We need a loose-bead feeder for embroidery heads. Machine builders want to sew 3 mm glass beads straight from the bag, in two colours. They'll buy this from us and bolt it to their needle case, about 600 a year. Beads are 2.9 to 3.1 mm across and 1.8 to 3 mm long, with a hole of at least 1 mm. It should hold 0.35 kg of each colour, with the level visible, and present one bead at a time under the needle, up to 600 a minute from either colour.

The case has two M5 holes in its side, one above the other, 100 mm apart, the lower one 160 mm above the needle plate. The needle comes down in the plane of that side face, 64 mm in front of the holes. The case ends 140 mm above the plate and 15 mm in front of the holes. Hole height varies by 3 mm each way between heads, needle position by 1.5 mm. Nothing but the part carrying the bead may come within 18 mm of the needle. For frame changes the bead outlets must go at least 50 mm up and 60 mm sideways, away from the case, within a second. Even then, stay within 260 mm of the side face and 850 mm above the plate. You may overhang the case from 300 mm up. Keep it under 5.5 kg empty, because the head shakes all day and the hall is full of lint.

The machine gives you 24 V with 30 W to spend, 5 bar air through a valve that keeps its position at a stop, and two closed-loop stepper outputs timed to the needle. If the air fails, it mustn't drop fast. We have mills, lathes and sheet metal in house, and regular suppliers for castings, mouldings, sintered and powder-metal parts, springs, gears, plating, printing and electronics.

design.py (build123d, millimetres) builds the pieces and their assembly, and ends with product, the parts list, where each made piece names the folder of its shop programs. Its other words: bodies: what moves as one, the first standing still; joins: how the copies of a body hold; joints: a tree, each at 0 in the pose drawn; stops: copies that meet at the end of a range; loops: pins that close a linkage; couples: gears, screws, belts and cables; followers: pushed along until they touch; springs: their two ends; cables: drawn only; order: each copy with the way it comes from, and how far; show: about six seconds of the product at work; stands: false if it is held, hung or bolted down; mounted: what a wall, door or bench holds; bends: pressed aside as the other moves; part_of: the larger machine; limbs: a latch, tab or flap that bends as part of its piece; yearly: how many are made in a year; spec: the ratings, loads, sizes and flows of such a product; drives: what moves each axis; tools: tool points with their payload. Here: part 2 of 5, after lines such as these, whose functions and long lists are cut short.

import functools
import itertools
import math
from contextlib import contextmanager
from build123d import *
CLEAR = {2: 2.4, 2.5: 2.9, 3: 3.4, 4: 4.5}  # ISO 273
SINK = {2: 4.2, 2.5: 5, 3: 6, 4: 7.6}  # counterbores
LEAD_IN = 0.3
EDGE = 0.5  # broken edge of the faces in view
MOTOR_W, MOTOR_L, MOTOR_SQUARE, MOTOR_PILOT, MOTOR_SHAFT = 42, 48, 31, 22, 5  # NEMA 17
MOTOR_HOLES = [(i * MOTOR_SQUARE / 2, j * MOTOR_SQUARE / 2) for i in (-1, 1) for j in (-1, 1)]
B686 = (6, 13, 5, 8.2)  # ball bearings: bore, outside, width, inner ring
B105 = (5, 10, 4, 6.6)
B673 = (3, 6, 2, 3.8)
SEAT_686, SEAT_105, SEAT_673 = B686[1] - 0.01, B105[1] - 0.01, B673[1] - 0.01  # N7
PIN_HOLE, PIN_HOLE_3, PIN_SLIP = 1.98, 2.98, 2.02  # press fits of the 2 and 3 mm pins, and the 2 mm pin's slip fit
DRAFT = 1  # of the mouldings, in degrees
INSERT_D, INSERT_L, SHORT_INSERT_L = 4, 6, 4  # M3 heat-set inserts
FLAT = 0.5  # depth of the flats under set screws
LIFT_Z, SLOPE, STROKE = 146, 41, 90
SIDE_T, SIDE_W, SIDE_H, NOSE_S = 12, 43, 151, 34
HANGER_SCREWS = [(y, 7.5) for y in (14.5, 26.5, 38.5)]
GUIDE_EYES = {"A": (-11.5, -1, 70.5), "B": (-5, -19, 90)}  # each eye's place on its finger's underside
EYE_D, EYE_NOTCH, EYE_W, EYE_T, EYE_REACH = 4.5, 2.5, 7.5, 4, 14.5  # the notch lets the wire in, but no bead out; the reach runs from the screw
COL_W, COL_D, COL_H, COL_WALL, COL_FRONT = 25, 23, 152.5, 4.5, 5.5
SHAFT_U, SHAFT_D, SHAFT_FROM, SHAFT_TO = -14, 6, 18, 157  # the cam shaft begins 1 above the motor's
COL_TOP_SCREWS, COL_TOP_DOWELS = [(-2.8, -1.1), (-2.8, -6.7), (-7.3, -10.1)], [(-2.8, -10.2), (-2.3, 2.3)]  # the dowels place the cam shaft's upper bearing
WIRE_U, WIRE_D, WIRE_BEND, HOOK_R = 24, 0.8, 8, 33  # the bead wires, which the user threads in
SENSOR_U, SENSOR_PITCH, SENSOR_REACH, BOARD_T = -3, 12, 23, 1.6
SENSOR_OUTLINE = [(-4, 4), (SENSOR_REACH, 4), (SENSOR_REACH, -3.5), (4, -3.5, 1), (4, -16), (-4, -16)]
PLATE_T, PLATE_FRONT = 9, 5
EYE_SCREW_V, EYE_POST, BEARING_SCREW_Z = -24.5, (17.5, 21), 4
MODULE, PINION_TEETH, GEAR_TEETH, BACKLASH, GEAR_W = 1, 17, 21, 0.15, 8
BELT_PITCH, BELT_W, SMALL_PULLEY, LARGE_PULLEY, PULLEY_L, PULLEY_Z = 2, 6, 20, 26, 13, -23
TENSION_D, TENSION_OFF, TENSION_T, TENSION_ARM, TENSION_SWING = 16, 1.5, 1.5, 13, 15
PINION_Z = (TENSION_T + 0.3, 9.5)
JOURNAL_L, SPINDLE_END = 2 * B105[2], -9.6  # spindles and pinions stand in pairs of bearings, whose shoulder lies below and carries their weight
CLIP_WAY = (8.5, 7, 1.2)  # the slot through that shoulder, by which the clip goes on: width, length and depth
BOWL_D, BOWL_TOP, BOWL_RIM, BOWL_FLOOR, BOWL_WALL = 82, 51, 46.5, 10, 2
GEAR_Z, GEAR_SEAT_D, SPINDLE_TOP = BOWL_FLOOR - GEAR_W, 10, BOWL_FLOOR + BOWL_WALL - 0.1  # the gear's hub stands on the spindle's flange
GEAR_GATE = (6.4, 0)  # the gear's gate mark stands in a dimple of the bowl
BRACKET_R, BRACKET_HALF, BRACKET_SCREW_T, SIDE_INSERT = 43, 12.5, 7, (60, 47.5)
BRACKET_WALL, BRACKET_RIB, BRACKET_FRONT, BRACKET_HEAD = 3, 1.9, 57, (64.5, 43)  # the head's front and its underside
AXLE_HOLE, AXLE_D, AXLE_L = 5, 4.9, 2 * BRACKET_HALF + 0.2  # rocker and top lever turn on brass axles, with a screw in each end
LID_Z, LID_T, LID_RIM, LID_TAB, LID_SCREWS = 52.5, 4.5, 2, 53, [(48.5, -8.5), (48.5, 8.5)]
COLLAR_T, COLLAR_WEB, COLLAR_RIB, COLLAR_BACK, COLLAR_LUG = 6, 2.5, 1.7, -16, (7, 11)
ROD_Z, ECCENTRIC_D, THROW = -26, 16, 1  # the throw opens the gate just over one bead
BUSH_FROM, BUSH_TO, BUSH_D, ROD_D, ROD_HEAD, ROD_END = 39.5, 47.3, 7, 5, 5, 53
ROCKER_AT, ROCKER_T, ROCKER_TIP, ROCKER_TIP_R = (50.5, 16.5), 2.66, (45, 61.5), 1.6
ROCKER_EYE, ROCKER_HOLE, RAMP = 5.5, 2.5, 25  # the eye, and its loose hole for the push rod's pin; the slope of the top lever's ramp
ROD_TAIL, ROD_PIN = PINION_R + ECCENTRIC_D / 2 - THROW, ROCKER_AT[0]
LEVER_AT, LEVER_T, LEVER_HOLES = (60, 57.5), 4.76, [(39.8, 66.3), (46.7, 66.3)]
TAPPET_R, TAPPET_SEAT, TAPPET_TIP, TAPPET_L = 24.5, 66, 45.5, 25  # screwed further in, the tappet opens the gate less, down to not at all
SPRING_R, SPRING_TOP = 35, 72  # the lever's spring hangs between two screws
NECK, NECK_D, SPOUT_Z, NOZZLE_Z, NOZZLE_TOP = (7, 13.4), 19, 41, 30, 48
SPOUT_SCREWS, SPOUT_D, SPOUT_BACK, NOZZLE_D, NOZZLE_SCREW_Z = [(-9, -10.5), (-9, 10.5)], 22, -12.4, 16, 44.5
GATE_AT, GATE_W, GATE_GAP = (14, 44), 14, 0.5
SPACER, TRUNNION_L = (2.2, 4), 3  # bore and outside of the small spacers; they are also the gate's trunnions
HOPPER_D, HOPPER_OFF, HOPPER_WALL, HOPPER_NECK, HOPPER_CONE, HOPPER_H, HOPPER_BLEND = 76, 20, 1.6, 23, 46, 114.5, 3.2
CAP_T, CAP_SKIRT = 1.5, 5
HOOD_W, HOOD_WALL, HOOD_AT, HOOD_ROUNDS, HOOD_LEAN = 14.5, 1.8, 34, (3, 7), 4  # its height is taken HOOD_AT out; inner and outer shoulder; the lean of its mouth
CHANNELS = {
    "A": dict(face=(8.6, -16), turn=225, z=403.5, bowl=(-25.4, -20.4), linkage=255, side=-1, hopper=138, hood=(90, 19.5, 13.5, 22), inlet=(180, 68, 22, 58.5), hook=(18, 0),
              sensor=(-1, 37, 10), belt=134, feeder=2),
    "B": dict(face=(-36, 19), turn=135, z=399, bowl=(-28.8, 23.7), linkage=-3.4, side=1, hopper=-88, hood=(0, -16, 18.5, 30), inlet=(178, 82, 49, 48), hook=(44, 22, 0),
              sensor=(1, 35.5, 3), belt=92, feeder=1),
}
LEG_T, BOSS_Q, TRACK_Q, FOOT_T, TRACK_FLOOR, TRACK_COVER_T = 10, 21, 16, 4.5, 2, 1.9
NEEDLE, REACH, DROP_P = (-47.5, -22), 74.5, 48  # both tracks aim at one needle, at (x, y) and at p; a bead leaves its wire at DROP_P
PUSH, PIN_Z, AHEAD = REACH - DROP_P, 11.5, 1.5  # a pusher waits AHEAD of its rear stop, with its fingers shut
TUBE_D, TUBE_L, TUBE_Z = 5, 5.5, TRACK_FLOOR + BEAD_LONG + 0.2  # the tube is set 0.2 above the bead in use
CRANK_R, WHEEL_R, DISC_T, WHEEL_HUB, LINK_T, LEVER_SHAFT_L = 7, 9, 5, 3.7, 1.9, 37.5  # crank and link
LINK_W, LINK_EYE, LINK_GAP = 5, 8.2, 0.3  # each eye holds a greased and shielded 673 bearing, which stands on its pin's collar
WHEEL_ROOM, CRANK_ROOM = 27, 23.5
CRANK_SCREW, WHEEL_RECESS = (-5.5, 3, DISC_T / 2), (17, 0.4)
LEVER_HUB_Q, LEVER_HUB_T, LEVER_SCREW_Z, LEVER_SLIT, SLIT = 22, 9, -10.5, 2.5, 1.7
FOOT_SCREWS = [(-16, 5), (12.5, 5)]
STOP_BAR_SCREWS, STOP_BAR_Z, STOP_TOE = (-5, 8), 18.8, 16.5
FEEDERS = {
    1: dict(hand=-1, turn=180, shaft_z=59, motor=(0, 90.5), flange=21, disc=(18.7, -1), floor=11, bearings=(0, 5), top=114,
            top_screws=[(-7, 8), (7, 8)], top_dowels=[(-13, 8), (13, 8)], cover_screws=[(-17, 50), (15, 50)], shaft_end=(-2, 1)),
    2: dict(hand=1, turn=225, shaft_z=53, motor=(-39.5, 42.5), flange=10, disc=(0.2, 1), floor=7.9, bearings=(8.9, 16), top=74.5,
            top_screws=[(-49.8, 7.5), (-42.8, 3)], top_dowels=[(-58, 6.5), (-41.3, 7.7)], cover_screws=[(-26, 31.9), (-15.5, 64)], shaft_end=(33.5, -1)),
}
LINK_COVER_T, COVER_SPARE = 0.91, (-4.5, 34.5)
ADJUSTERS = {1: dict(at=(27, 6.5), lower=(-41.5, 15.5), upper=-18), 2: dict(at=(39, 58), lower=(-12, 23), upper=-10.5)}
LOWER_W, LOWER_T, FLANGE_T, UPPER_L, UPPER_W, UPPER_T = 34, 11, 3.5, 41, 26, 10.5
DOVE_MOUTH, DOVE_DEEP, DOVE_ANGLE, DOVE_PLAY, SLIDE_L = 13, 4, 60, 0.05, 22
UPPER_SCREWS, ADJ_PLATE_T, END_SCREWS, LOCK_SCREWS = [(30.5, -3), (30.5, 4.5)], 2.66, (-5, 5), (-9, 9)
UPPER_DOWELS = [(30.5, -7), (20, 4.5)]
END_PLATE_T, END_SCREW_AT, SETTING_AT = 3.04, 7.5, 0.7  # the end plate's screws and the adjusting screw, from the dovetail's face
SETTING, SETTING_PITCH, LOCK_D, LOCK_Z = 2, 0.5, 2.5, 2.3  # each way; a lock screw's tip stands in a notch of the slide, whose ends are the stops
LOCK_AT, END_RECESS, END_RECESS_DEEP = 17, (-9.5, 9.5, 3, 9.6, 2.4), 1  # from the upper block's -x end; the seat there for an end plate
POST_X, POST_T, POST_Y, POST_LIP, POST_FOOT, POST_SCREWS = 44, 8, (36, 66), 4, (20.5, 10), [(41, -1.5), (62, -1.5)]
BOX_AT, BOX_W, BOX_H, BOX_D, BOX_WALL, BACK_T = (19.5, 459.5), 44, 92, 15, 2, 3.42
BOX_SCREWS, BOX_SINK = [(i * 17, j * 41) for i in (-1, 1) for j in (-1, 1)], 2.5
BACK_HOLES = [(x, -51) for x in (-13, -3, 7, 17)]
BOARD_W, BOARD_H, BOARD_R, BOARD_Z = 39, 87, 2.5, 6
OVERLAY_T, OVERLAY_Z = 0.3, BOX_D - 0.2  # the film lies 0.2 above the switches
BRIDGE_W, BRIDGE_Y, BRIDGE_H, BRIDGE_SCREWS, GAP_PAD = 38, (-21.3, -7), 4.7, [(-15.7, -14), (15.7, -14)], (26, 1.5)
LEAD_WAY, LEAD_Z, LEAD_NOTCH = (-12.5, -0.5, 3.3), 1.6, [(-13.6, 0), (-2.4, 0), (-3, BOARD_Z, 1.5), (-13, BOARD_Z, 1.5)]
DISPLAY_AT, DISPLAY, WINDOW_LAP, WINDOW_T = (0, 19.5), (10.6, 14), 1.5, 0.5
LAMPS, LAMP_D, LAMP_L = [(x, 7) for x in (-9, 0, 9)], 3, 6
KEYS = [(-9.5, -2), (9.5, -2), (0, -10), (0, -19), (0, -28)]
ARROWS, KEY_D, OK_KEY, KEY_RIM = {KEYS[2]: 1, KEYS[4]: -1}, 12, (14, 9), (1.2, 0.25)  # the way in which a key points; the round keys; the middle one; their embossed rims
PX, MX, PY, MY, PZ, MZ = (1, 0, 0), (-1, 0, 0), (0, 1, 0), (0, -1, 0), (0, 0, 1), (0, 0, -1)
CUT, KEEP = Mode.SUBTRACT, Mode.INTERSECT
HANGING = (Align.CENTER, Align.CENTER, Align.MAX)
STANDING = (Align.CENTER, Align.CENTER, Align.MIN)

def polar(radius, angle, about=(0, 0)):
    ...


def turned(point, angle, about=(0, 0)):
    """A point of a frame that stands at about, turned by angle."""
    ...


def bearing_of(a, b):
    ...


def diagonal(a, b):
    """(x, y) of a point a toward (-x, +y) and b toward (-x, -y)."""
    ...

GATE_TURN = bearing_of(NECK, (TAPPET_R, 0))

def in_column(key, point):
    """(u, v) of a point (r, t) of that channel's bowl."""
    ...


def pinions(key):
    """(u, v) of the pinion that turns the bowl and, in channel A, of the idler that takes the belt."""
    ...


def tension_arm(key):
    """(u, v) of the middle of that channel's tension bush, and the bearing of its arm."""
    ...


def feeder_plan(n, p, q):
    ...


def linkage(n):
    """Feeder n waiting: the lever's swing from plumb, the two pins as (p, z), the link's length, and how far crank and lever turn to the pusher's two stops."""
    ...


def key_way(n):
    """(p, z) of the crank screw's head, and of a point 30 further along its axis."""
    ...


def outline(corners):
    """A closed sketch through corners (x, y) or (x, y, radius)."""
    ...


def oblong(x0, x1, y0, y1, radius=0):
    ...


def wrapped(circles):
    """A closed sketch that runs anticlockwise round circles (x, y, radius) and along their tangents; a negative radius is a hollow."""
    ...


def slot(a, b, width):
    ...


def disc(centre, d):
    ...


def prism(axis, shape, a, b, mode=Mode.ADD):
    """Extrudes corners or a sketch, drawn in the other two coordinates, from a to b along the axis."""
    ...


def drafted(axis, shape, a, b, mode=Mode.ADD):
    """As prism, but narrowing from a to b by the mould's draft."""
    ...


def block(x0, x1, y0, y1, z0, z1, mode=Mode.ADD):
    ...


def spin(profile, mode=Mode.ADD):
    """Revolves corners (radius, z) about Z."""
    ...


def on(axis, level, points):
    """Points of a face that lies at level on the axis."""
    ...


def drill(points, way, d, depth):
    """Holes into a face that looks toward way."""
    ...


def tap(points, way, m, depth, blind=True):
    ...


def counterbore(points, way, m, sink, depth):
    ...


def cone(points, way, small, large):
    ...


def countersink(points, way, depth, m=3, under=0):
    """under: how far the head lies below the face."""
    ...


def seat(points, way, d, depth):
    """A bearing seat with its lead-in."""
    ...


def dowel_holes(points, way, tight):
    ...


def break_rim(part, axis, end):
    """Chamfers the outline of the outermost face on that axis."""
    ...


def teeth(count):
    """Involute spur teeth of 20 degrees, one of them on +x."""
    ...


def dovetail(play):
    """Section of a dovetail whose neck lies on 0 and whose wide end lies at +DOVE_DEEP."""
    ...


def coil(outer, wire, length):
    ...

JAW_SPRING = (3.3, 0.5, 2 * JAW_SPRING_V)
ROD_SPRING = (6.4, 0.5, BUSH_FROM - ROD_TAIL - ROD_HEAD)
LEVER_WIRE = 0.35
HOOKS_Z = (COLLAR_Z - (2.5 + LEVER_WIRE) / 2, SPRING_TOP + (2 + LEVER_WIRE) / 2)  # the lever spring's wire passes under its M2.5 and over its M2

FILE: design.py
LEVER_SPRING = (3.2, LEVER_WIRE, HOOKS_Z[1] - HOOKS_Z[0])


def make_jaw_spring():
    return coil(*JAW_SPRING)


def make_rod_spring():
    return coil(*ROD_SPRING)


def make_lever_spring():
    """A coil with a hook of its own diameter at each end."""
    outer, wire, length = LEVER_SPRING
    r = (outer - wire) / 2
    with BuildPart() as spring:
        with BuildLine(Plane.XZ) as hook:
            bow = CenterArc((0, r), r, 140, 225)
            Line(bow @ 1, bow @ 1 + (bow % 1) * r)
        with BuildSketch(Plane(hook.line @ 0, z_dir=hook.line % 0)):
            Circle(wire / 2)
        sweep(path=hook.line)
        mirror(about=Plane.XY.offset(length / 2))
        add(Pos(0, 0, 2 * r) * coil(outer, wire, length - 4 * r))
    return spring.part


def make_sensor_board():
    with BuildPart() as board:
        prism("Z", SENSOR_OUTLINE, 0, BOARD_T)
        drill(on("Z", BOARD_T, [(0, 0), (0, -SENSOR_PITCH)]), PZ, 2.2, BOARD_T)
    return board.part


def journal_seat(at, heading, low, top):
    """A seat from above for a pair of bearings, and in the underside the clip's way, toward heading."""
    width, length, depth = CLIP_WAY
    seat([(*at, top)], PZ, SEAT_105, top - (low + PLATE_T - JOURNAL_L))
    prism("Z", slot(at, polar(length, heading, at), width), low, low + depth, CUT)


def bowl_plate(key, back):
    c = CHANNELS[key]
    ends = [in_column(key, (BRACKET_R, s * BRACKET_HALF)) for s in (-1, 1)]
    spindles, (bush, arm) = [c["bowl"], *pinions(key)[:-1]], tension_arm(key)
    with BuildPart() as plate:
        prism("Z", back(ends), 0, PLATE_T)
        seat([(SHAFT_U, 0, 0)], MZ, SEAT_686, B686[2])
        drill([(SHAFT_U, 0, 0)], MZ, 10.5, B686[2] + 1)
        for at in spindles:
            journal_seat(at, c["linkage"] + 180, 0, PLATE_T)
        seat([(*bush, PLATE_T)], PZ, TENSION_D, PLATE_T)
        tap([(*polar(TENSION_ARM, arm, bush), PLATE_T)], PZ, 2.5, PLATE_T, blind=False)
        counterbore(on("Z", PLATE_T, COL_TOP_SCREWS), PZ, 2.5, 2.8, PLATE_T)
        dowel_holes(on("Z", 0, COL_TOP_DOWELS), MZ, tight=False)
        tap([(*in_column(key, (BRACKET_R, s * BRACKET_SCREW_T)), PLATE_T / 2) for s in (-1, 1)], (*polar(1, c["linkage"]), 0), 3, 7.5)
        tap([(PLATE_FRONT, EYE_SCREW_V, PLATE_T / 2)], PX, 3, 9.5)
        if key == "A":
            edge = bearing_of((PLATE_FRONT, -30), ends[1])
            tap([(*polar(19.5, edge, (PLATE_FRONT, -30)), PLATE_T / 2)], (*polar(1, edge + 90), 0), 2.5, 5)
        else:
            tap([(c["bowl"][0], ends[1][1], BEARING_SCREW_Z)], PY, 3, ends[1][1] - c["bowl"][1] - 4, blind=False)
    return plate.part


def make_bowl_plate_a():
    return bowl_plate("A", lambda ends: [(PLATE_FRONT, 13, 2), (-24, 13, 2), (-61, -32, 2), ends[0], ends[1], (PLATE_FRONT, -30, 2)])


def make_bowl_plate_b():
    return bowl_plate("B", lambda ends: [(PLATE_FRONT, -30, 2), (PLATE_FRONT, 8.5, 3.5), ends[0], ends[1], (-37, ends[1][1], 2), (-43, 27, 2), (-43, 6, 2), (-8, -30, 2)])


def make_tension_bush():
    """About its sleeve, with the arm on +x; z from the top of the bowl plate."""
    tip = TENSION_ARM + 3.5
    with BuildPart() as bush:
        prism("Z", disc((0, 0), TENSION_D - 0.04), -PLATE_T, 0)
        prism("Z", [(-9.5, -11.5, 9), (tip, -6, 3), (tip, 6, 3), (-9.5, 11.5, 9)], 0, TENSION_T)
        with BuildSketch():
            SlotArc(Edge.make_three_point_arc(*[polar(TENSION_ARM, s * TENSION_SWING) for s in (-1, 0, 1)]), CLEAR[2.5])
        extrude(amount=TENSION_T, mode=CUT)
        journal_seat((0, -TENSION_OFF), 90, -PLATE_T, TENSION_T)
    return bush.part


def journal(end):
    """Profile of a 5 mm journal from its lower end up to its collar, with the groove for a DIN 6799 clip of 3.2."""
    r, groove = B105[0] / 2, -JOURNAL_L
    return [(0, end), (r - LEAD_IN, end), (r, end + LEAD_IN), (r, groove - 0.65), (1.6, groove - 0.65), (1.6, groove), (r, groove), (r, 0), (3.2, 0)]


def pinion(end):
    with BuildPart() as part:
        spin([*journal(end), (3.2, PINION_Z[0]), (0, PINION_Z[0])])
        prism("Z", teeth(PINION_TEETH), *PINION_Z)
        block(-5, FLAT - B105[0] / 2, -5, 5, end, -16, CUT)
    return part.part


def make_pinion():
    return pinion(ROD_Z - 3.5)


def make_idler_pinion():
    return pinion(PULLEY_Z)


def make_bowl_spindle():
    top, flange = SPINDLE_TOP, GEAR_SEAT_D / 2
    with BuildPart() as spindle:
        spin([*journal(SPINDLE_END), (3.2, 0.4), (flange, 0.4), (flange, GEAR_Z), (3, GEAR_Z), (3, top - LEAD_IN), (3 - LEAD_IN, top), (0, top)])
        block(-5, FLAT - 3, -5, 5, GEAR_Z, top, CUT)
        tap([(0, 0, top)], PZ, 3, 7)
    return spindle.part


def d_hole():
    with BuildSketch() as sketch:
        Circle(3.03)
        with Locations((FLAT - 3.03 - 2, 0)):
            Rectangle(4, 8, mode=CUT)
    return sketch.sketch


def make_bowl_gear():
    with BuildPart() as gear:
        prism("Z", teeth(GEAR_TEETH), GEAR_Z, BOWL_FLOOR)
        spin([(GEAR_SEAT_D / 2, GEAR_Z), (7.8, GEAR_Z), (7.6, BOWL_FLOOR - 2, 0.5), (GEAR_SEAT_D / 2 + 0.2, BOWL_FLOOR - 2, 0.5)], CUT)
        extrude(Plane.XY.offset(BOWL_FLOOR) * d_hole(), BOWL_FLOOR, dir=MZ, taper=-0.6, mode=CUT)
    return gear.part


def make_bowl():
    r, w = BOWL_D / 2, BOWL_WALL
    outer = lambda z: r - 0.3 - (BOWL_RIM - z) * 0.012  # draft
    with BuildPart() as bowl:
        spin([(0, BOWL_FLOOR), (outer(BOWL_FLOOR) - w, BOWL_FLOOR, 0.5), (outer(1) - w + 0.3, 1), (outer(1), 1), (outer(BOWL_RIM), BOWL_RIM), (r - 0.05, BOWL_RIM), (r, BOWL_TOP),
              (r - w - 0.2, BOWL_TOP), (outer(BOWL_FLOOR + w) - w, BOWL_FLOOR + w, 1.5), (0, BOWL_FLOOR + w)])
        prism("Z", d_hole(), BOWL_FLOOR, BOWL_FLOOR + w, CUT)
        drill([(*GEAR_GATE, BOWL_FLOOR)], MZ, 4, 0.6)
    return bowl.part


def make_eccentric():
    with BuildPart() as cam:
        prism("Z", disc((-THROW, 0), ECCENTRIC_D), 0, 6)
        drill([(0, 0, 6)], PZ, B105[0] + 0.03, 6)
        tap([(-THROW - ECCENTRIC_D / 2, 0, 3)], MX, 3, ECCENTRIC_D / 2 - 1, blind=False)
    return cam.part


def make_push_rod():
    """From its head on the eccentric. The floor of its fork pushes the rocker's eye, and a cross pin lets its spring draw the rocker back."""
    r, length, pin, gap = ROD_D / 2 - 0.02, ROD_END - ROD_TAIL, ROD_PIN - ROD_TAIL, ROCKER_T / 2 + 0.1
    with BuildPart() as rod:
        spin([(0, 0), (3.2, 0), (3.5, LEAD_IN), (3.5, ROD_HEAD), (r, ROD_HEAD), (r, length - LEAD_IN), (r - LEAD_IN, length), (0, length)])
        block(-ROD_D, ROD_D, -gap, gap, pin - ROCKER_EYE / 2, length, CUT)
        drill([(0, ROD_D / 2, pin)], PY, PIN_HOLE, ROD_D)
    return rod.part


def make_rod_bush():
    """Its spigot is a light press fit in the linkage bracket, and the rod's spring keeps its flange seated."""
    length, bore, r = BUSH_TO - BUSH_FROM, ROD_D / 2 + 0.01, BUSH_D / 2 + 0.01
    with BuildPart() as bush:
        spin([(bore, 0), (4.2, 0), (4.5, 0.3), (4.5, BRACKET_R - BUSH_FROM), (r, BRACKET_R - BUSH_FROM), (r, length - LEAD_IN), (r - LEAD_IN, length), (bore, length)])
    return bush.part


def make_pivot_axle():
    r = AXLE_D / 2
    with BuildPart() as axle:
        spin([(0, 0), (r - LEAD_IN, 0), (r, LEAD_IN), (r, AXLE_L - LEAD_IN), (r - LEAD_IN, AXLE_L), (0, AXLE_L)])
        tap([(0, 0, 0)], MZ, 3, 6.5)
        tap([(0, 0, AXLE_L)], PZ, 3, 6.5)
    return axle.part


def bracket_lugs():
    """The top lever's lugs, on the ribs of the bracket's head."""
    (r, z), lean = LEVER_AT, 0.15
    with BuildPart() as lugs:
        for t0, t1 in ((LEVER_T / 2 + 0.15, 4.3), (8.8, BRACKET_HALF - 0.4)):
            for s in (-1, 1):
                prism("X", [(s * t0, LID_Z), (s * t1, LID_Z), (s * (t1 - lean), z + 5), (s * (t0 + lean), z + 5)], r - 5, r + 5)
        prism("Y", [(r - 4.5, LID_Z), (r + 4.5, LID_Z), (r + 4.5 - lean, z + 4.5, 4.3), (r - 4.5 + lean, z + 4.5, 4.3)], -BRACKET_HALF, BRACKET_HALF, KEEP)
    return lugs.part


def bracket_blank():
    """The linkage bracket as moulded: a back with a tail for the rod bush, ribs on either side of the rocker, and a head for lid and lever."""
    r, half, back, (front, chin), tail, slot_half = BRACKET_R, BRACKET_HALF, BRACKET_R + BRACKET_WALL, BRACKET_HEAD, 6.5, ROCKER_T / 2 + 0.07
    with BuildPart() as bracket:
        prism("X", [(-half, LID_Z), (-half, -PLATE_T), (-tail, -PLATE_T, 2.5), (-tail, ROD_Z - tail, tail - 0.1), (tail, ROD_Z - tail, tail - 0.1), (tail, -PLATE_T, 2.5),
                    (half, -PLATE_T), (half, LID_Z)], r, back)
        for s in (-1, 1):
            for t0, t1, z0, z1, reach in ((half - BRACKET_RIB, half, -PLATE_T, chin + 1, BRACKET_FRONT), (slot_half, slot_half + BRACKET_RIB, -PLATE_T, 30, BRACKET_FRONT),
                                          (2.1, half, chin, LID_Z + 1, LID_SCREWS[0][0] + INSERT_D), (2.1, 4.7, chin, LID_Z + 1, front), (8.4, half, chin, LID_Z + 1, front)):
                drafted("X", oblong(*sorted((s * t0, s * t1)), z0, z1), back, reach)
        block(r, front, -half, half, LID_Z, LID_Z + 1, CUT)
        add(bracket_lugs())
        drill([(back, s * BRACKET_SCREW_T, -PLATE_T / 2) for s in (-1, 1)], PX, CLEAR[3], BRACKET_WALL)
        drill([(back, 0, ROD_Z)], PX, BUSH_D - 0.4, BRACKET_WALL)
        drill(on("Z", LID_Z, LID_SCREWS), PZ, INSERT_D, INSERT_L + 1.5)
    return bracket.part


def make_linkage_bracket():
    with BuildPart() as bracket:
        add(bracket_blank())
        drill([(BRACKET_R, 0, ROD_Z)], MX, BUSH_D, BRACKET_WALL)
        drill(on("Y", BRACKET_HALF, [ROCKER_AT, LEVER_AT]), PY, AXLE_HOLE, 2 * BRACKET_HALF)
        for s in (-1, 1):
            drill(on("Y", s * BRACKET_HALF, [SIDE_INSERT]), (0, s, 0), INSERT_D, SHORT_INSERT_L + 0.5)
    return bracket.part


def make_rocker():
    """Its tip is hardened like the top lever's ramp, on which it runs in lithium grease."""
    x, z = ROCKER_AT
    tx, tz = ROCKER_TIP
    with BuildPart() as rocker:
        prism("Y", [(x - 1.5, ROD_Z), (x + 1.5, ROD_Z), (x + 1.5, z - 14), (x + 4, z, 12), (x + 1.5, z + 16), (x + 1.5, tz + ROCKER_TIP_R, 5),
                    (tx, tz + ROCKER_TIP_R), (tx, tz - ROCKER_TIP_R), (x - 1.5, tz - ROCKER_TIP_R, 2), (x - 1.5, z + 16), (x - 4, z, 12), (x - 1.5, z - 14)],
              -ROCKER_T / 2, ROCKER_T / 2)
        prism("Y", disc(ROCKER_TIP, 2 * ROCKER_TIP_R), -ROCKER_T / 2, ROCKER_T / 2)
        prism("Y", disc((x, ROD_Z), ROCKER_EYE), -ROCKER_T / 2, ROCKER_T / 2)
        drill([(x, ROCKER_T / 2, z)], PY, AXLE_HOLE, ROCKER_T)
        drill([(x, ROCKER_T / 2, ROD_Z)], PY, ROCKER_HOLE, ROCKER_T)
    return rocker.part


def make_top_lever():
    touch = polar(ROCKER_TIP_R, 90 + RAMP, ROCKER_TIP)  # the rocker's tip lifts it by this ramp, which would lock only at a friction of 1
    on_ramp = lambda far, radius: (*polar(radius, 90 + RAMP, polar(far, RAMP, touch)), radius)
    nose, sole = TAPPET_R - 2.2, TAPPET_SEAT - 4
    with BuildPart() as lever:
        prism("Y", wrapped([(*LEVER_AT, 4.2), (61.5, 65.8, -4), (49, 58.3, 10), (43, 73.3, -5), (SPRING_R, SPRING_TOP, 3), (34.3, 65.6, 6.1), (27.2, TAPPET_SEAT + 1, -1),
                            (nose, TAPPET_SEAT - 1, 1), (nose, sole + 1, 1), (28, sole + 2, 2), (34, 65.2, -3.2), on_ramp(-3.8, 2), on_ramp(1.5, -5)]), -LEVER_T / 2, LEVER_T / 2)
        drill(on("Y", LEVER_T / 2, [LEVER_AT]), PY, AXLE_HOLE, LEVER_T)
        tap([(SPRING_R, LEVER_T / 2, SPRING_TOP)], PY, 2, LEVER_T, blind=False)
        drill(on("Y", LEVER_T / 2, LEVER_HOLES), PY, 1.8, LEVER_T)
        tap([(TAPPET_R, 0, TAPPET_SEAT)], PZ, 2.5, TAPPET_SEAT - sole, blind=False)
    return lever.part


def spout_screws(side):
    return [(x, side * y) for x, y in (turned(p, GATE_TURN, NECK) for p in SPOUT_SCREWS)]


def inside_rim(top):
    """The room inside the lid's rim, up to top; the hood's mouth lies on it."""
    r = BOWL_D / 2 - LID_RIM
    with BuildPart() as room:
        Cone(r, r - top * math.tan(math.radians(HOOD_LEAN)), top, align=STANDING)
    return room.part


def hood_body(key, wall):
    """The arched ramp on the lid, under which the wire runs into the bowl. With a wall, the room inside it."""
    heading, inner, high, slope = CHANNELS[key]["hood"]
    hand, deep, lean, ahead = math.copysign(1, inner), 30, 1, BOWL_D / 2
    top = LID_T + high + (ahead - HOOD_AT) * math.tan(math.radians(slope)) - wall / math.cos(math.radians(slope))
    near, far = inner + hand * wall, inner + hand * (HOOD_W - wall)
    arch = [(near - hand * lean, top - deep), (far + hand * lean, top - deep), (far, top, HOOD_ROUNDS[1] - wall), (near, top, HOOD_ROUNDS[0] - wall)]
    with BuildPart() as body:
        extrude(Rot(0, 0, heading) * Plane.YZ.offset(ahead).location * outline(arch), 2 * deep, dir=(*polar(-1, heading), -math.tan(math.radians(slope))))
        add(inside_rim(deep), mode=KEEP)
    return body.part


def lid_room(key):
    """What is hollow in the lid from below: the wire's way under the hood."""
    return hood_body(key, HOOD_WALL)

def lid(key):
    side, half = CHANNELS[key]["side"], BRACKET_HALF + 2.5
    with BuildSketch() as plan:
        Circle(BOWL_D / 2)
        add(outline(oblong(30, LID_TAB, -half, half, 1)))
        fillet([v for v in plan.vertices() if 30 < v.X < BOWL_D / 2 and abs(v.Y) > BRACKET_HALF], 5)
    with BuildPart() as part:
        drafted("Z", plan.sketch, 0, LID_T)
        add(hood_body(key, 0))
        add(lid_room(key), mode=CUT)
        drafted("Z", slot((ROCKER_TIP[0] - 1, 0), (60, 0), ROCKER_T + 0.9), LID_T, 0, CUT)
        for p, d in (((NECK[0], side * NECK[1]), NECK_D + 0.3), ((TAPPET_R - 0.5, 0), 5.5), *[(p, CLEAR[3]) for p in LID_SCREWS], *[(p, CLEAR[2.5]) for p in spout_screws(side)]):
            drafted("Z", disc(p, d + 0.15), LID_T, 0, CUT)
    return part.part


def make_lid_a():
    return lid("A")


def make_lid_b():
    return lid("B")


def collar_blank():
    """The collar as moulded: a web between ribs, alike on both faces."""
    h, (near, far), about_neck = COLLAR_T / 2, COLLAR_LUG, lambda x, y: turned((x, y), GATE_TURN, NECK)
    rim = outline([(*about_neck(COLLAR_BACK, -15), 6), (*about_neck(12, -15), 8), (21, near, 3), (SPRING_R + 3.5, near, 1), (SPRING_R + 3.5, far, 1), (30, far, 3), (22, 22, 6),
                   (*about_neck(COLLAR_BACK, 16), 6)])
    with BuildSketch() as pockets:
        add(rim)
        offset(amount=-COLLAR_RIB)
        for solid in (disc(NECK, NECK_D + 0.3 + 2 * COLLAR_RIB), slot(NECK, about_neck(COLLAR_BACK, 0), 5), disc((SPRING_R, near), 12), *[disc(p, 6.5) for p in spout_screws(1)]):
            add(solid, mode=CUT)
    with BuildPart() as collar:
        for s in (-1, 1):
            drafted("Z", rim, 0, s * h)
        for s in (-1, 1):
            drafted("Z", disc(NECK, NECK_D + 0.3), s * h, 0, CUT)
            for face in pockets.faces().filter_by(lambda f: f.area > 10):
                prism("Z", face, s * COLLAR_WEB / 2, s * h, CUT)
        drill(on("Z", h, spout_screws(1)), PZ, CLEAR[2.5], COLLAR_T)
    return collar.part


def make_collar():
    """Holds the hopper's neck and the lower end of the lever's spring; turned over for the other lid."""
    with BuildPart() as collar:
        add(collar_blank())
        tap([(SPRING_R, COLLAR_LUG[1], 0)], PY, 2.5, COLLAR_LUG[1] - COLLAR_LUG[0], blind=False)
        tap([(*turned((COLLAR_BACK, 0), GATE_TURN, NECK), 0)], (*polar(1, GATE_TURN + 180), 0), 3, 7.5, blind=False)
    return collar.part


def spout_blank():
    """The spout as moulded: a ring with two bosses, a pad for the nozzle's set screw, and the gate's cheeks. About the hopper's neck, x toward the gate's tail."""
    gap, (x, z) = GATE_W / 2 + 0.15, GATE_AT
    with BuildSketch() as plan:
        Circle(SPOUT_D / 2)
        add(outline(oblong(SPOUT_BACK, 0, -3, 3, 1)))
        for p in SPOUT_SCREWS:
            add(slot((0, 0), p, 5.6))
    with BuildPart() as spout:
        drafted("Z", plan.sketch, LID_Z, SPOUT_Z)
        for s in (-1, 1):
            cheek = sorted((s * gap, s * (gap + 2.6)))
            drafted("Z", oblong(3, x, *cheek), LID_Z, SPOUT_Z)
            drafted("Z", oblong(x - 5, x + 4, *cheek), LID_Z, z - 4)
        drafted("Z", disc((0, 0), NECK_D + 0.2), LID_Z, NOZZLE_TOP, CUT)
        drafted("Z", disc((0, 0), NOZZLE_D + 0.25), NOZZLE_TOP, SPOUT_Z, CUT)
        for p in SPOUT_SCREWS:
            drafted("Z", disc(p, 2), LID_Z, SPOUT_Z, CUT)
    return spout.part


def make_spout():
    with BuildPart() as spout:
        add(spout_blank())
        tap(on("Z", LID_Z, SPOUT_SCREWS), PZ, 2.5, LID_Z - SPOUT_Z, blind=False)
        tap([(SPOUT_BACK, 0, NOZZLE_SCREW_Z)], MX, 2.5, 5, blind=False)
        drill([(GATE_AT[0], SPOUT_D / 2, GATE_AT[1])], PY, SPACER[1] + 0.1, SPOUT_D)
    return spout.part


def make_nozzle():
    """A set screw holds its spigot in the spout."""
    with BuildPart() as nozzle:
        spin([(6, NOZZLE_Z), (10.6, NOZZLE_Z), (11.1, NOZZLE_Z + 0.5), (11.1, SPOUT_Z - 1.5), (9.5, SPOUT_Z - 1.5), (9.5, SPOUT_Z), (7.96, SPOUT_Z), (7.96, NOZZLE_TOP - 0.3),
              (7.66, NOZZLE_TOP), (7, NOZZLE_TOP), (6, NOZZLE_TOP - 1)])
        prism("Z", [polar(10.4 / math.cos(math.radians(22.5)), 22.5 + 45 * k) for k in range(8)], NOZZLE_Z, NOZZLE_TOP, KEEP)
    return nozzle.part


def gate_blank():
    """The gate as moulded."""
    x, z = GATE_AT
    pan, tail, end = NOZZLE_Z - GATE_GAP, TAPPET_TIP, 24.5
    with BuildPart() as gate:
        drafted("Y", [(x - 2.2, z + 2.2, 2), (x + 1.6, z + 2.2), (x + 4, tail, 3), (end, tail, 1), (end, tail - 2.5, 1), (x + 2, tail - 2.5, 2.5), (x + 3.5, pan - 2.2, 7),
                      (-10, pan - 2.2, 1), (-10, pan, 1), (x + 1, pan, 5), (x - 0.4, z - 4, 3), (x - 2.2, z - 1.2)], -GATE_W / 2, GATE_W / 2)
    return gate.part


def make_gate():
    with BuildPart() as gate:
        add(gate_blank())
        tap(on("Y", GATE_W / 2, [GATE_AT]), PY, 2, GATE_W, blind=False)
    return gate.part


def hopper_body(wall):
    """About the neck, from its lower end; the cup stands off to +x. With a wall, the room inside."""
    rows = [(0, 0, NECK_D / 2 - 0.15), (HOPPER_NECK, 0, NECK_D / 2 + 0.1), (HOPPER_CONE, HOPPER_OFF, HOPPER_D / 2 - 1), (HOPPER_H, HOPPER_OFF, HOPPER_D / 2)]
    rise = (0, 1.3, 1.3, 0) if wall else (0, 0, 0, 0)
    with BuildPart() as body:
        for (z0, x0, r0), (z1, x1, r1), up0, up1 in zip(rows, rows[1:], rise, rise[1:]):
            loft([Plane.XY.offset(z0 + up0) * disc((x0, 0), 2 * (r0 - wall)), Plane.XY.offset(z1 + up1) * disc((x1, 0), 2 * (r1 - wall))], ruled=True)
        fillet(body.edges().filter_by_position(Axis.Z, HOPPER_CONE - 1, HOPPER_CONE + 2).filter_by(lambda edge: edge.is_closed), HOPPER_BLEND - wall)
    return body.part


def make_hopper():
    with BuildPart() as hopper:
        add(hopper_body(0))
        prism("Z", disc((HOPPER_OFF, 0), HOPPER_D + 2), HOPPER_H - 1.6, HOPPER_H)
        add(hopper_body(HOPPER_WALL), mode=CUT)
    return hopper.part


def make_hopper_cap():
    """About the hopper's cup, from its brim. Three ribs in the skirt grip the rim; they are moulded 0.15 further in, and drawn as they sit."""
    r = HOPPER_D / 2 + 1
    with BuildPart() as rib:
        prism("Y", [(r - 0.01, 0), (r - 0.01, -2), (r + 0.3, -CAP_SKIRT), (r + 0.9, -CAP_SKIRT), (r + 0.9, 0)], -1, 1)
    with BuildPart() as cap:
        spin([(0, 0), (r + 0.3, 0), (r + 0.4, -CAP_SKIRT), (r + 1.6, -CAP_SKIRT), (r + 1.5, CAP_T, 1), (0, CAP_T)])
        for k in range(3):
            add(Rot(0, 0, 120 * k) * rib.part)
    return cap.part


def wire_eye_blank():
    """The wire eye as moulded, in the column's frame; z from the bowl plate's underside."""
    v, (back, front) = EYE_SCREW_V, EYE_POST
    with BuildPart() as eye:
        drafted("X", [(v - 4.5, 0, 3), (-15, 0, 2), (-15, 30.5, 2.5), (4.5, 30.5), (4.5, 34.5), (-20, 34.5, 4), (-20, PLATE_T, 2.5), (v - 4.5, PLATE_T, 3)], back, front)
        drafted("X", oblong(-4.5, 4.5, 30.5, 34.5), back, WIRE_U + 4)
        drafted("X", oblong(v - 4.5, v + 4.5, 0, PLATE_T, 3), back, PLATE_FRONT)
        drafted("X", disc((v, PLATE_T / 2), CLEAR[3] + 0.55), PLATE_FRONT, front, CUT)
    return eye.part


def make_wire_eye():
    with BuildPart() as eye:
        add(wire_eye_blank())
        drill([(WIRE_U, 0, 34.5)], PZ, EYE_D, 4)
    return eye.part


def wire_corners(key):
    """From the bead tube up through the clamps, over into the bowl and round its wall; in the column's frame.

    The crank at its foot keeps the wire from turning, and the hook ends where the beads' drag points at the clamps, so that it doesn't twist it."""
    c = CHANNELS[key]
    deck, origin, (aim, high, run, turn_down) = COL_H + PLATE_T, diagonal(*c["face"]), c["inlet"]
    local = lambda x, y, z: (*turned((x - origin[0], y - origin[1]), -c["turn"]), z - c["z"])
    foot, (x, y, z) = feeder_plan(c["feeder"], DROP_P, TRACK_Q), GUIDE_EYES[key]
    low = [local(*foot, TUBE_Z + 0.5), local(*foot, 40), local(x, y, LIFT_Z + z - 8), (WIRE_U, 0, 0)]
    down = polar(run, aim, (WIRE_U, 0))
    tip = bearing_of(c["bowl"], (WIRE_U, 0)) + math.degrees(math.acos(HOOK_R / math.dist(c["bowl"], (WIRE_U, 0))))
    hook = [(*polar(HOOK_R, tip - a, c["bowl"]), deck + BOWL_FLOOR + 7) for a in c["hook"]]
    return [*low, (WIRE_U, 0, deck + high), (*down, deck + turn_down), (*down, deck + BOWL_FLOOR + 7), *hook]


def wire(key):
    with BuildPart() as part:
        with BuildLine() as path:
            corners = [Vector(c) for c in wire_corners(key)]
            at = corners[0]
            for a, b, c in zip(corners, corners[1:], corners[2:]):
                before, after = (b - a).normalized(), (c - b).normalized()
                back = WIRE_BEND * math.tan(math.radians(before.get_angle(after) / 2))
                Line(at, b - before * back)
                at = b + after * back
                TangentArc(b - before * back, at, tangent=before)
            Line(at, corners[-1])
        sweep(Plane(corners[0]) * disc((0, 0), WIRE_D), path.wire())
    return part.part


def make_wire_a():
    return wire("A")


def make_wire_b():
    return wire("B")


# ================================================================ control box
def box_room():
    with BuildPart() as room:
        extrude(outline(oblong(BOX_WALL - BOX_W / 2, BOX_W / 2 - BOX_WALL, BOX_WALL - BOX_H / 2, BOX_H / 2 - BOX_WALL, 2)), BOX_D - BOX_WALL, dir=PZ, taper=DRAFT)
        fillet(room.edges().group_by(Axis.Z)[-1], BOX_WALL / 2)
    return room.part


def box_body():
    with BuildPart() as body:
        extrude(outline(oblong(-BOX_W / 2, BOX_W / 2, -BOX_H / 2, BOX_H / 2, 3)), BOX_D, dir=PZ, taper=DRAFT)
        fillet(body.edges().group_by(Axis.Z)[-1], BOX_WALL / 2)
    return body.part


def display(lap, radius=0):
    """The opening over the digit, larger by lap all round."""
    return oblong(*[DISPLAY_AT[i] + s * (DISPLAY[i] / 2 + lap) for i in (0, 1) for s in (-1, 1)], radius)


def make_control_box():
    post = BOARD_Z + BOARD_T
    with BuildPart() as box:
        add(box_body())
        add(box_room(), mode=CUT)
        with Locations(*on("Z", post, BOX_SCREWS)):
            Cone(3.6, 3.7, BOX_D - BOX_WALL - post, align=STANDING)
        with Locations(*on("Z", BOX_D, BOX_SCREWS)):
            Cone(CLEAR[2.5] / 2, CLEAR[2.5] / 2 + 0.1, BOX_D - post, align=HANGING, mode=CUT)
            Cone(SINK[2.5] / 2, SINK[2.5] / 2 + 0.05, BOX_SINK, align=HANGING, mode=CUT)
        prism("Z", oblong(-18.5, 18.5, -35.5, 34.5, 2), OVERLAY_Z, BOX_D, CUT)
        prism("Z", display(0), post, BOX_D, CUT)
        prism("Z", display(WINDOW_LAP + 0.15, 1), OVERLAY_Z - WINDOW_T, BOX_D, CUT)
        drill(on("Z", BOX_D, LAMPS), PZ, LAMP_D + 0.1, BOX_WALL)
        drill(on("Z", BOX_D, KEYS[:2]), PZ, KEY_D, BOX_WALL)  # the film flexes over these openings
        x, y = KEYS[3]
        prism("Z", [(x + s * dx, y + s * dy, 2) for s in (-1, 1) for dx, dy in ((8, -6), (8, 6), (0, 15.5))], BOX_D - BOX_WALL, BOX_D, CUT)
        prism("Y", LEAD_NOTCH, -BOX_H / 2, BOX_WALL + 0.5 - BOX_H / 2, CUT)  # way out for the leads
    return box.part


def key_outline(key, inset):
    x, y = key
    with BuildSketch() as sketch:
        if s := ARROWS.get(key):
            add(outline([(x - 9.5 * s, y - 4 * s, 1.6), (x + 9.5 * s, y - 4 * s, 1.6), (x, y + 5 * s, 1.6)]))
        elif key == KEYS[3]:
            add(slot(*[(x + s * (OK_KEY[0] - OK_KEY[1]) / 2, y) for s in (-1, 1)], OK_KEY[1]))
        else:
            add(disc(key, KEY_D))
        offset(amount=-inset)
    return sketch.sketch


def key_rims(z):
    """The ridges round the keys, on the film's face at z; they are narrower on its underside."""
    (width, height), inset = KEY_RIM, 0.1 - 0.4 * z
    with BuildPart() as rims:
        for key in KEYS:
            extrude(Plane.XY.offset(z) * key_outline(key, inset), height, dir=PZ, taper=45)
            extrude(Plane.XY.offset(z) * key_outline(key, width - inset), height, dir=PZ, taper=-45, mode=CUT)
    return rims.part


def make_overlay():
    """Self-adhesive and unbroken over the keys; the window and the light pipes close its other openings."""
    with BuildPart() as overlay:
        prism("Z", oblong(-18.3, 18.3, -35.3, 34.3, 2), 0, OVERLAY_T)
        prism("Z", display(0, 1), 0, OVERLAY_T, CUT)
        drill(on("Z", OVERLAY_T, LAMPS), PZ, LAMP_D + 0.2, OVERLAY_T)
        add(key_rims(OVERLAY_T))
        add(key_rims(0), mode=CUT)
    return overlay.part


def make_window():
    with BuildPart() as window:
        prism("Z", display(WINDOW_LAP, 1), 0, WINDOW_T)
    return window.part


def make_back_plate():
    with BuildPart() as plate:
        prism("Z", [(-17, -55, 1.5), (BOX_W / 2, -55, 1.5), (BOX_W / 2, BOX_H / 2, 3), (-BOX_W / 2, BOX_H / 2, 3), (-BOX_W / 2, -BOX_H / 2, 3), (-17, -BOX_H / 2, 1)], -BACK_T, 0)
        tap(on("Z", 0, BOX_SCREWS), PZ, 2.5, BACK_T, blind=False)
        tap(on("Z", 0, BRIDGE_SCREWS), PZ, 2, BACK_T, blind=False)
        drill(on("Z", 0, BACK_HOLES[:2]), PZ, CLEAR[3], BACK_T)
        countersink(on("Z", 0, BACK_HOLES[2:]), PZ, BACK_T)
    return plate.part


def make_heat_bridge():
    with BuildPart() as bridge:
        prism("Z", oblong(-BRIDGE_W / 2, BRIDGE_W / 2, *BRIDGE_Y, 1), 0, BRIDGE_H)
        block(*LEAD_WAY[:2], *BRIDGE_Y, 0, LEAD_WAY[2], CUT)
        counterbore(on("Z", BRIDGE_H, BRIDGE_SCREWS), PZ, 2, 2, BRIDGE_H)
    return bridge.part


def make_control_board():
    with BuildPart() as board:
        prism("Z", oblong(-BOARD_W / 2, BOARD_W / 2, -BOARD_H / 2, BOARD_H / 2, BOARD_R), 0, BOARD_T)
        drill(on("Z", BOARD_T, BOX_SCREWS), PZ, 2.7, BOARD_T)
    return board.part


# ================================================================ hanger and adjusters
def on_upper_block(n, points):
    a = ADJUSTERS[n]
    return [(a["at"][0] + a["upper"] + x, a["at"][1] + y) for x, y in points]


def adjuster_top(n):
    return FEEDERS[n]["top"] + LOWER_T + FLANGE_T + UPPER_T


def make_hanger():
    low = adjuster_top(1) - LIFT_Z
    with BuildPart() as hanger:
        prism("X", [(-3, low), (68, low), (68, 3), (30, 3), (26, -0.5, 7), (-3, -0.5)], SIDE_T, POST_X)
        prism("X", [(-3, -0.5), (68, -0.5), (68, 12, 2), (9, 12, 2)], SIDE_T, SIDE_T + 7)
        counterbore(on("X", SIDE_T + 7, HANGER_SCREWS), PX, 4, 3, 7)
        drill(on("Z", -0.5, on_upper_block(1, UPPER_SCREWS)), PZ, CLEAR[3], -0.5 - low)
        dowel_holes(on("Z", low, on_upper_block(1, UPPER_DOWELS)), MZ, tight=False)
        tap(on("X", POST_X, POST_SCREWS), PX, 4, 9.5)
    return hanger.part


def make_post():
    low, (y0, y1), (reach, foot) = adjuster_top(2) - LIFT_Z, POST_Y, POST_FOOT
    with BuildPart() as post:
        prism("X", [(y0, low), (y1, low), (y1, 6, 1), (y0, 6, 1)], POST_X, POST_X + POST_T)
        block(POST_X + POST_T, POST_X + reach, y0, y1, low, low + foot)
        prism("X", [(y0, 3), (y1, 3), (y1, 6, 1), (y0, 6, 1)], POST_X - POST_LIP, POST_X)  # lies on the hanger, and keeps the post plumb
        drill(on("X", POST_X + POST_T, POST_SCREWS), PX, CLEAR[4], POST_T)
        drill([(POST_X + POST_T, 50, -22.5)], PX, 6.5, POST_T)
        tap(on("X", POST_X, [(42, -15.5), (58, -15.5)]), MX, 3, POST_T, blind=False)
        drill(on("Z", low + foot, on_upper_block(2, UPPER_SCREWS)), PZ, CLEAR[3], foot)
        dowel_holes(on("Z", low, on_upper_block(2, UPPER_DOWELS)), MZ, tight=False)
    return post.part


def make_upper_block():
    """From its -x end; y = 0 is the dovetail's middle."""
    back = UPPER_W - 14.5
    with BuildPart() as part:
        block(0, UPPER_L, -14.5, back, 0, UPPER_T)
        prism("X", dovetail(0), 0, UPPER_L, CUT)
        tap(on("Z", UPPER_T, UPPER_SCREWS), PZ, 3, UPPER_T - DOVE_DEEP, blind=False)
        dowel_holes(on("Z", UPPER_T, UPPER_DOWELS), PZ, tight=True)
        prism("X", oblong(*END_RECESS), 0, END_RECESS_DEEP, CUT)
        tap([(END_RECESS_DEEP, y, END_SCREW_AT) for y in END_SCREWS], MX, 2.5, 4)
        tap([(UPPER_L, y, END_SCREW_AT) for y in END_SCREWS], PX, 2.5, 5)
        tap([(LOCK_AT + dx, back, 7.3) for dx in LOCK_SCREWS], PY, 2.5, 4.2)
        tap([(LOCK_AT, back, LOCK_Z)], PY, LOCK_D, back - DOVE_MOUTH / 2 + 0.2, blind=False)
    return part.part


def lower_block(n):
    """About the cross slide's middle."""
    a, f = ADJUSTERS[n], FEEDERS[n]
    y0, y1 = a["lower"]
    half = LOWER_W / 2
    with BuildPart() as part:
        block(-half, half, y0, y1, 0, LOWER_T)
        prism("Y", [(x, LOWER_T - z) for x, z in dovetail(0)], y0, y1, CUT)
        if n == 1:
            block(-half, half, y0, y0 + 15, 6.5, LOWER_T, CUT)
        counterbore(on("Z", LOWER_T, on_lower_block(n, f["top_screws"])), PZ, 3, LOWER_T - 3.3, LOWER_T)
        dowel_holes(on("Z", 0, on_lower_block(n, f["top_dowels"])), MZ, tight=False)
        tap([(x, y1, LOWER_T - END_SCREW_AT) for x in END_SCREWS], PY, 2.5, 4)
        tap([(half, dy, 3.7) for dy in LOCK_SCREWS], PX, 2.5, 5)
        tap([(half, 0, LOWER_T - LOCK_Z)], PX, LOCK_D, half - DOVE_MOUTH / 2 + 0.2, blind=False)
    return part.part


def on_lower_block(n, points):
    return [(x - ADJUSTERS[n]["at"][0], y - ADJUSTERS[n]["at"][1]) for x, y in (feeder_plan(n, *p) for p in points)]


def make_lower_block_1():
    return lower_block(1)


def make_lower_block_2():
    return lower_block(2)


def dovetailed_slide():
    half = SLIDE_L / 2
    with BuildPart() as slide:
        block(-half, half, -half, half, 0, FLANGE_T)
        prism("X", [(y, FLANGE_T + z) for y, z in dovetail(DOVE_PLAY)], -half, half)
        prism("Y", [(x, -z) for x, z in dovetail(DOVE_PLAY)], -half, half)
    return slide.part


def make_cross_slide():
    half, long, edge, over = SLIDE_L / 2, SETTING + LOCK_D / 2 + 0.02, LOCK_Z - LOCK_D / 2 - 0.1, DOVE_DEEP + LOCK_D
    with BuildPart() as slide:
        add(dovetailed_slide())
        prism("X", oblong(-long, long, -over, -edge, LOCK_D / 2), DOVE_MOUTH / 2, half, CUT)  # for the lock screws
        for x in (a["upper"] + LOCK_AT for a in ADJUSTERS.values()):
            prism("Y", oblong(x - long, x + long, FLANGE_T + edge, FLANGE_T + over, LOCK_D / 2), DOVE_MOUTH / 2, half, CUT)
        tap([(0, half, -SETTING_AT)], PY, 3, 11)  # for the adjusting screws
        tap([(half, 0, FLANGE_T + SETTING_AT)], PX, 3, 11)
    return slide.part


def make_end_plate():
    """Holds an adjusting screw between its head and a bonded nut, so that it draws the slide as well as pushes it; y from the block's dovetail face."""
    with BuildPart() as plate:
        prism("Z", [(-8, 10.3, 1), (8, 10.3, 1), (8, 3.5), (4, -2.5, 1), (-4, -2.5, 1), (-8, 3.5)], 0, END_PLATE_T)
        drill([(x, END_SCREW_AT, END_PLATE_T) for x in END_SCREWS], PZ, CLEAR[2.5], END_PLATE_T)
        drill([(0, SETTING_AT, END_PLATE_T)], PZ, CLEAR[3], END_PLATE_T)
    return plate.part


def make_lock_plate():
    """Guides a lock screw; y from the block's dovetail face."""
    with BuildPart() as plate:
        prism("Z", oblong(-14, 14, -0.6, 10.3, 1), 0, ADJ_PLATE_T)
        drill([(0, LOCK_Z, ADJ_PLATE_T), *[(x, 7.3, ADJ_PLATE_T) for x in LOCK_SCREWS]], PZ, CLEAR[2.5], ADJ_PLATE_T)
    return plate.part


# ================================================================ feeders (drawn with y = hand x q)
def motor_screws(n):
    p, z = FEEDERS[n]["motor"]
    return [(p + dp, z + dz) for dp, dz in MOTOR_HOLES if n == 2 or (dp, dz) != MOTOR_HOLES[0]]


def leg_holes(n):
    f = FEEDERS[n]
    h = f["hand"]
    tap([(p, h * q, FOOT_T) for p, q in FOOT_SCREWS], MZ, 3, 6.5)
    tap([(p, h * q, f["top"]) for p, q in f["top_screws"]], PZ, 3, 7.7)
    dowel_holes([(p, h * q, f["top"]) for p, q in f["top_dowels"]], PZ, tight=True)
    tap([(p, h * LEG_T, STOP_BAR_Z) for p in STOP_BAR_SCREWS], (0, h, 0), 2.5, LEG_T, blind=False)


def make_feeder_plate_1():
    f = FEEDERS[1]
    shaft, motor, top, floor = (0, f["shaft_z"]), f["motor"], f["top"], f["floor"]
    upper = [(20, 68), (19.4, 70), (19.4, top, 3), (-22, top, 3)]
    with BuildPart() as plate:
        prism("Y", [(-22, FOOT_T), (-11, FOOT_T), (-11, 11.5, 2.5), (9, 11.5, 2.5), (9, FOOT_T), (16, FOOT_T), (16, 11, 3), (20, 14.5), *upper], -LEG_T, 0)
        prism("Y", [(-22, 44.5), (20, 44.5), *upper], -BOSS_Q, -LEG_T)
        prism("Y", oblong(2, 30, 37, 82, 2.5), -1.2, 0, CUT)  # reliefs for the presser foot
        prism("Y", oblong(8, 30, 23.5, 45, 2.5), -2.8, 0, CUT)
        prism("Y", oblong(12.5, 30, 25, 43, 2.5), -5.5, 0, CUT)
        prism("Y", disc(shaft, WHEEL_ROOM), -BOSS_Q, -floor, CUT)  # room for wheel, link and crank
        prism("Y", slot(shaft, motor, MOTOR_PILOT + 0.1), -BOSS_Q, -floor, CUT)
        prism("Y", oblong(-12.8, 0, shaft[1], motor[1] + 8, 2.5), -BOSS_Q, -floor, CUT)
        prism("Y", slot(*key_way(1), 6.5), -BOSS_Q, -13, CUT)  # the key's way to the crank's screw
        block(-22, 20, -BOSS_Q, LINK_COVER_T - BOSS_Q, 44.5, 69, CUT)
        seat(on("Y", 0, [shaft]), PY, SEAT_686, 2 * B686[2])
        drill(on("Y", 0, [shaft]), PY, 11, floor)
        drill(on("Y", 0, [motor]), PY, 9, floor)
        for p, z in motor_screws(1):
            prism("Y", slot((p, z - 1.2), (p, z + 1.2), SINK[3]), -5, 0, CUT)
        drill(on("Y", 0, motor_screws(1)), PY, CLEAR[3], BOSS_Q)
        tap(on("Y", LINK_COVER_T - BOSS_Q, f["cover_screws"]), MY, 2, 5)
        tap([(2, 0, top - 3.5)], PY, 2.5, 4)
        tap([(20, -4.5, z) for z in (48, shaft[1])], PX, 2.5, 5)
        leg_holes(1)
    return plate.part


def link_cover_2_corners(play):
    return [(-38 - play, 29.8 - play, 2.5), (1 + play, 29.8 - play, 2.5), (1 + play, 67 + play, 2.5), (-19 - play, 67 + play, 2.5), (-19 - play, 61 + play, 1), (-38 - play, 61 + play, 2.5)]


def make_feeder_plate_2():
    f = FEEDERS[2]
    shaft, motor, top, floor = (0, f["shaft_z"]), f["motor"], f["top"], f["floor"]
    with BuildPart() as plate:
        prism("Y", [(-62, 21.5, 4), (-20, 21.5, 2.5), (-20, FOOT_T), (-10.5, FOOT_T), (-10.5, 11.5, 2.5), (4.5, 11.5, 2.5), (4.5, FOOT_T), (16, FOOT_T), (16, 68.5, 4),
                    (-21, 68.5, 1), (-21, 63.5, 2.5), (-39, 63.5, 2.5), (-39, top), (-62, top)], 0, LEG_T)
        break_rim(plate, Axis.Y, 0)
        prism("Y", oblong(-10, 10, shaft[1] - 10, shaft[1] + 10, 3), LEG_T, BOSS_Q)
        prism("Y", link_cover_2_corners(0.15), 0, LINK_COVER_T, CUT)
        prism("Y", disc(shaft, WHEEL_ROOM), 0, floor, CUT)
        prism("Y", disc(motor, CRANK_ROOM), 0, floor, CUT)
        prism("Y", disc(motor, MOTOR_PILOT + 0.1), 0, LEG_T, CUT)
        prism("Y", slot(polar(CRANK_R, -75, motor), polar(WHEEL_R, -75, shaft), 8.6), 0, floor, CUT)  # room for the link
        prism("Y", oblong(-70, motor[0], 44, 54), 0, 5.5, CUT)  # the key's way to the crank's screw
        seat(on("Y", BOSS_Q, [shaft]), PY, SEAT_686, BOSS_Q - f["bearings"][0])
        drill(on("Y", BOSS_Q, [shaft]), PY, 11, BOSS_Q)
        counterbore(on("Y", 0, motor_screws(2)), MY, 3, 4, LEG_T)
        tap(on("Y", 0, f["cover_screws"]), MY, 2, LEG_T, blind=False)
        tap(on("Y", 0, [COVER_SPARE]), MY, 2.5, LEG_T, blind=False)
        leg_holes(2)
    return plate.part


def make_link_cover_1():
    f = FEEDERS[1]
    with BuildPart() as cover:
        prism("Y", oblong(-21.5, 19.5, 45, 68.8, 2), 0, LINK_COVER_T)
        drill(on("Y", 0, [(0, f["shaft_z"])]), MY, 9, LINK_COVER_T)
        drill(on("Y", 0, f["cover_screws"]), MY, CLEAR[2], LINK_COVER_T)
    return cover.part


def make_link_cover_2():
    f = FEEDERS[2]
    with BuildPart() as cover:
        prism("Y", link_cover_2_corners(0), 0, LINK_COVER_T)
        prism("Y", disc((0, f["shaft_z"]), WHEEL_ROOM), 0, LINK_COVER_T, CUT)
        prism("Y", disc(f["motor"], MOTOR_PILOT + 0.1), 0, LINK_COVER_T, CUT)
        drill(on("Y", 0, [COVER_SPARE]), MY, CLEAR[2.5], LINK_COVER_T)
        drill(on("Y", 0, f["cover_screws"]), MY, CLEAR[2], LINK_COVER_T)
    return cover.part


def make_crank():
    with BuildPart() as crank:
        Cylinder(10, DISC_T, align=STANDING)
        prism("Z", [(-12, CRANK_SCREW[1]), (-1.8, CRANK_SCREW[1], 1.6), (-1.8, 12), (-12, 12)], 0, DISC_T, CUT)
        block(-12, 0, -SLIT / 2, SLIT / 2, 0, DISC_T, CUT)
        drill([(0, 0, DISC_T)], PZ, MOTOR_SHAFT, DISC_T)
        for z, way in ((0, MZ), (DISC_T, PZ)):
            cone([(0, 0, z)], way, MOTOR_SHAFT, MOTOR_SHAFT + 2 * EDGE)
        drill([(CRANK_R, 0, DISC_T)], PZ, PIN_HOLE_3, DISC_T)
        drill([CRANK_SCREW], PY, CLEAR[2], CRANK_SCREW[1])
        tap([(CRANK_SCREW[0], 0, CRANK_SCREW[2])], PY, 2, 10, blind=False)
    return crank.part


def make_wheel():
    r = SHAFT_D / 2 + 0.01
    with BuildPart() as wheel:
        spin([(r, 0), (11.5, 0), (12, 0.5), (12, DISC_T), (4, DISC_T), (4, DISC_T + WHEEL_HUB), (r, DISC_T + WHEEL_HUB)])
        drill([(0, 0, 0)], MZ, *WHEEL_RECESS)
        drill([(WHEEL_R, 0, DISC_T)], PZ, PIN_HOLE_3, DISC_T)
        tap([(-12, 0, DISC_T / 2)], MX, 3, 10, blind=False)
    return wheel.part


def link(n):
    eyes = [(0, 0), (linkage(n)["length"], 0)]
    with BuildPart() as part:
        prism("Z", slot(*eyes, LINK_W), 0, LINK_T)
        for eye in eyes:
            prism("Z", disc(eye, LINK_EYE), 0, LINK_T)
        fillet([e for e in part.edges().filter_by(Axis.Z) if abs(abs(e.center().Y) - LINK_W / 2) < 0.01], 2)
        drill(on("Z", LINK_T, eyes), PZ, SEAT_673, LINK_T)
    return part.part


def make_link_pin():
    """Pressed into crank or wheel up to its collar at z = 0; the link's bearing is pressed on it."""
    r, collar, top = B673[0] / 2, B673[3] / 2, LINK_GAP + B673[2] + 0.1
    with BuildPart() as pin:
        spin([(0, -4.5), (r - LEAD_IN, -4.5), (r, LEAD_IN - 4.5), (r, 0), (collar, 0), (collar, LINK_GAP), (r, LINK_GAP), (r, top - LEAD_IN), (r - LEAD_IN, top), (0, top)])
    return pin.part


def make_link_1():
    return link(1)


def make_link_2():
    return link(2)


def lever_shaft_flats():
    """The middle of each feeder's wheel, from the shaft's grooved end."""
    return [abs(f["disc"][0] + f["disc"][1] * DISC_T / 2 - f["shaft_end"][0]) for f in FEEDERS.values()]

def make_lever_shaft():
    r, length = SHAFT_D / 2, LEVER_SHAFT_L
    with BuildPart() as shaft:
        spin([(0, 0), (r - LEAD_IN, 0), (r, LEAD_IN), (r, 1.25), (2, 1.25), (2, 2), (r, 2), (r, length - LEAD_IN), (r - LEAD_IN, length), (0, length)])
        for z in lever_shaft_flats():
            block(-5, FLAT - r, -5, 5, z - 1.8, z + 1.8, CUT)
    return shaft.part


def feed_lever(n):
    """Hanging plumb from its shaft."""
    f = FEEDERS[n]
    h, length = f["hand"], f["shaft_z"] - PIN_Z
    q0, q1, blade = LEVER_HUB_Q, LEVER_HUB_Q + LEVER_HUB_T, (TRACK_Q - 1.5, TRACK_Q + 1.5)
    with BuildPart() as lever:
        prism("Y", [(-7, 7, 6.5), (7, 7, 6.5), (7, -14.5, 2), (-1.5, -14.5, 1.7), (-1.5, -17, 1.7), (3.5, -27, 6), (3.5, -length - 4, 1), (-3.5, -length - 4, 1), (-3.5, -30, 6), (-7, -20, 6)],
              h * blade[0], h * q1)
        prism("X", [(h * q, z) for q, z in ((q0, 8), (q1, 8), (q1, -15), (q0 + 1, -15), (q0 + 1, -21), (blade[1], -21 - (q0 + 1 - blade[1])), (blade[1], -60), (blade[0], -60),
                                            (blade[0], -22), (blade[0] + 4, -18), (q0, -18))], -8, 8, KEEP)
        prism("Y", disc((0, 0), 8), h * BOSS_Q, h * q0)
        block(-LEVER_SLIT / 2, LEVER_SLIT / 2, h * BOSS_Q, h * q1, -15, 0, CUT)
        prism("Y", slot((0, 1 - length), (0, -length - 5), 3.1), h * blade[0], h * blade[1], CUT)
        drill([(0, h * q1, 0)], (0, h, 0), SHAFT_D, q1 - BOSS_Q)
        at = [(7, h * (q0 + LEVER_HUB_T / 2), LEVER_SCREW_Z)]
        counterbore(at, PX, 3, 2, 7)
        tap([(0, *at[0][1:])], PX, 3, 7, blind=False)
    return lever.part


def make_feed_lever_1():
    return feed_lever(1)


def make_feed_lever_2():
    return feed_lever(2)
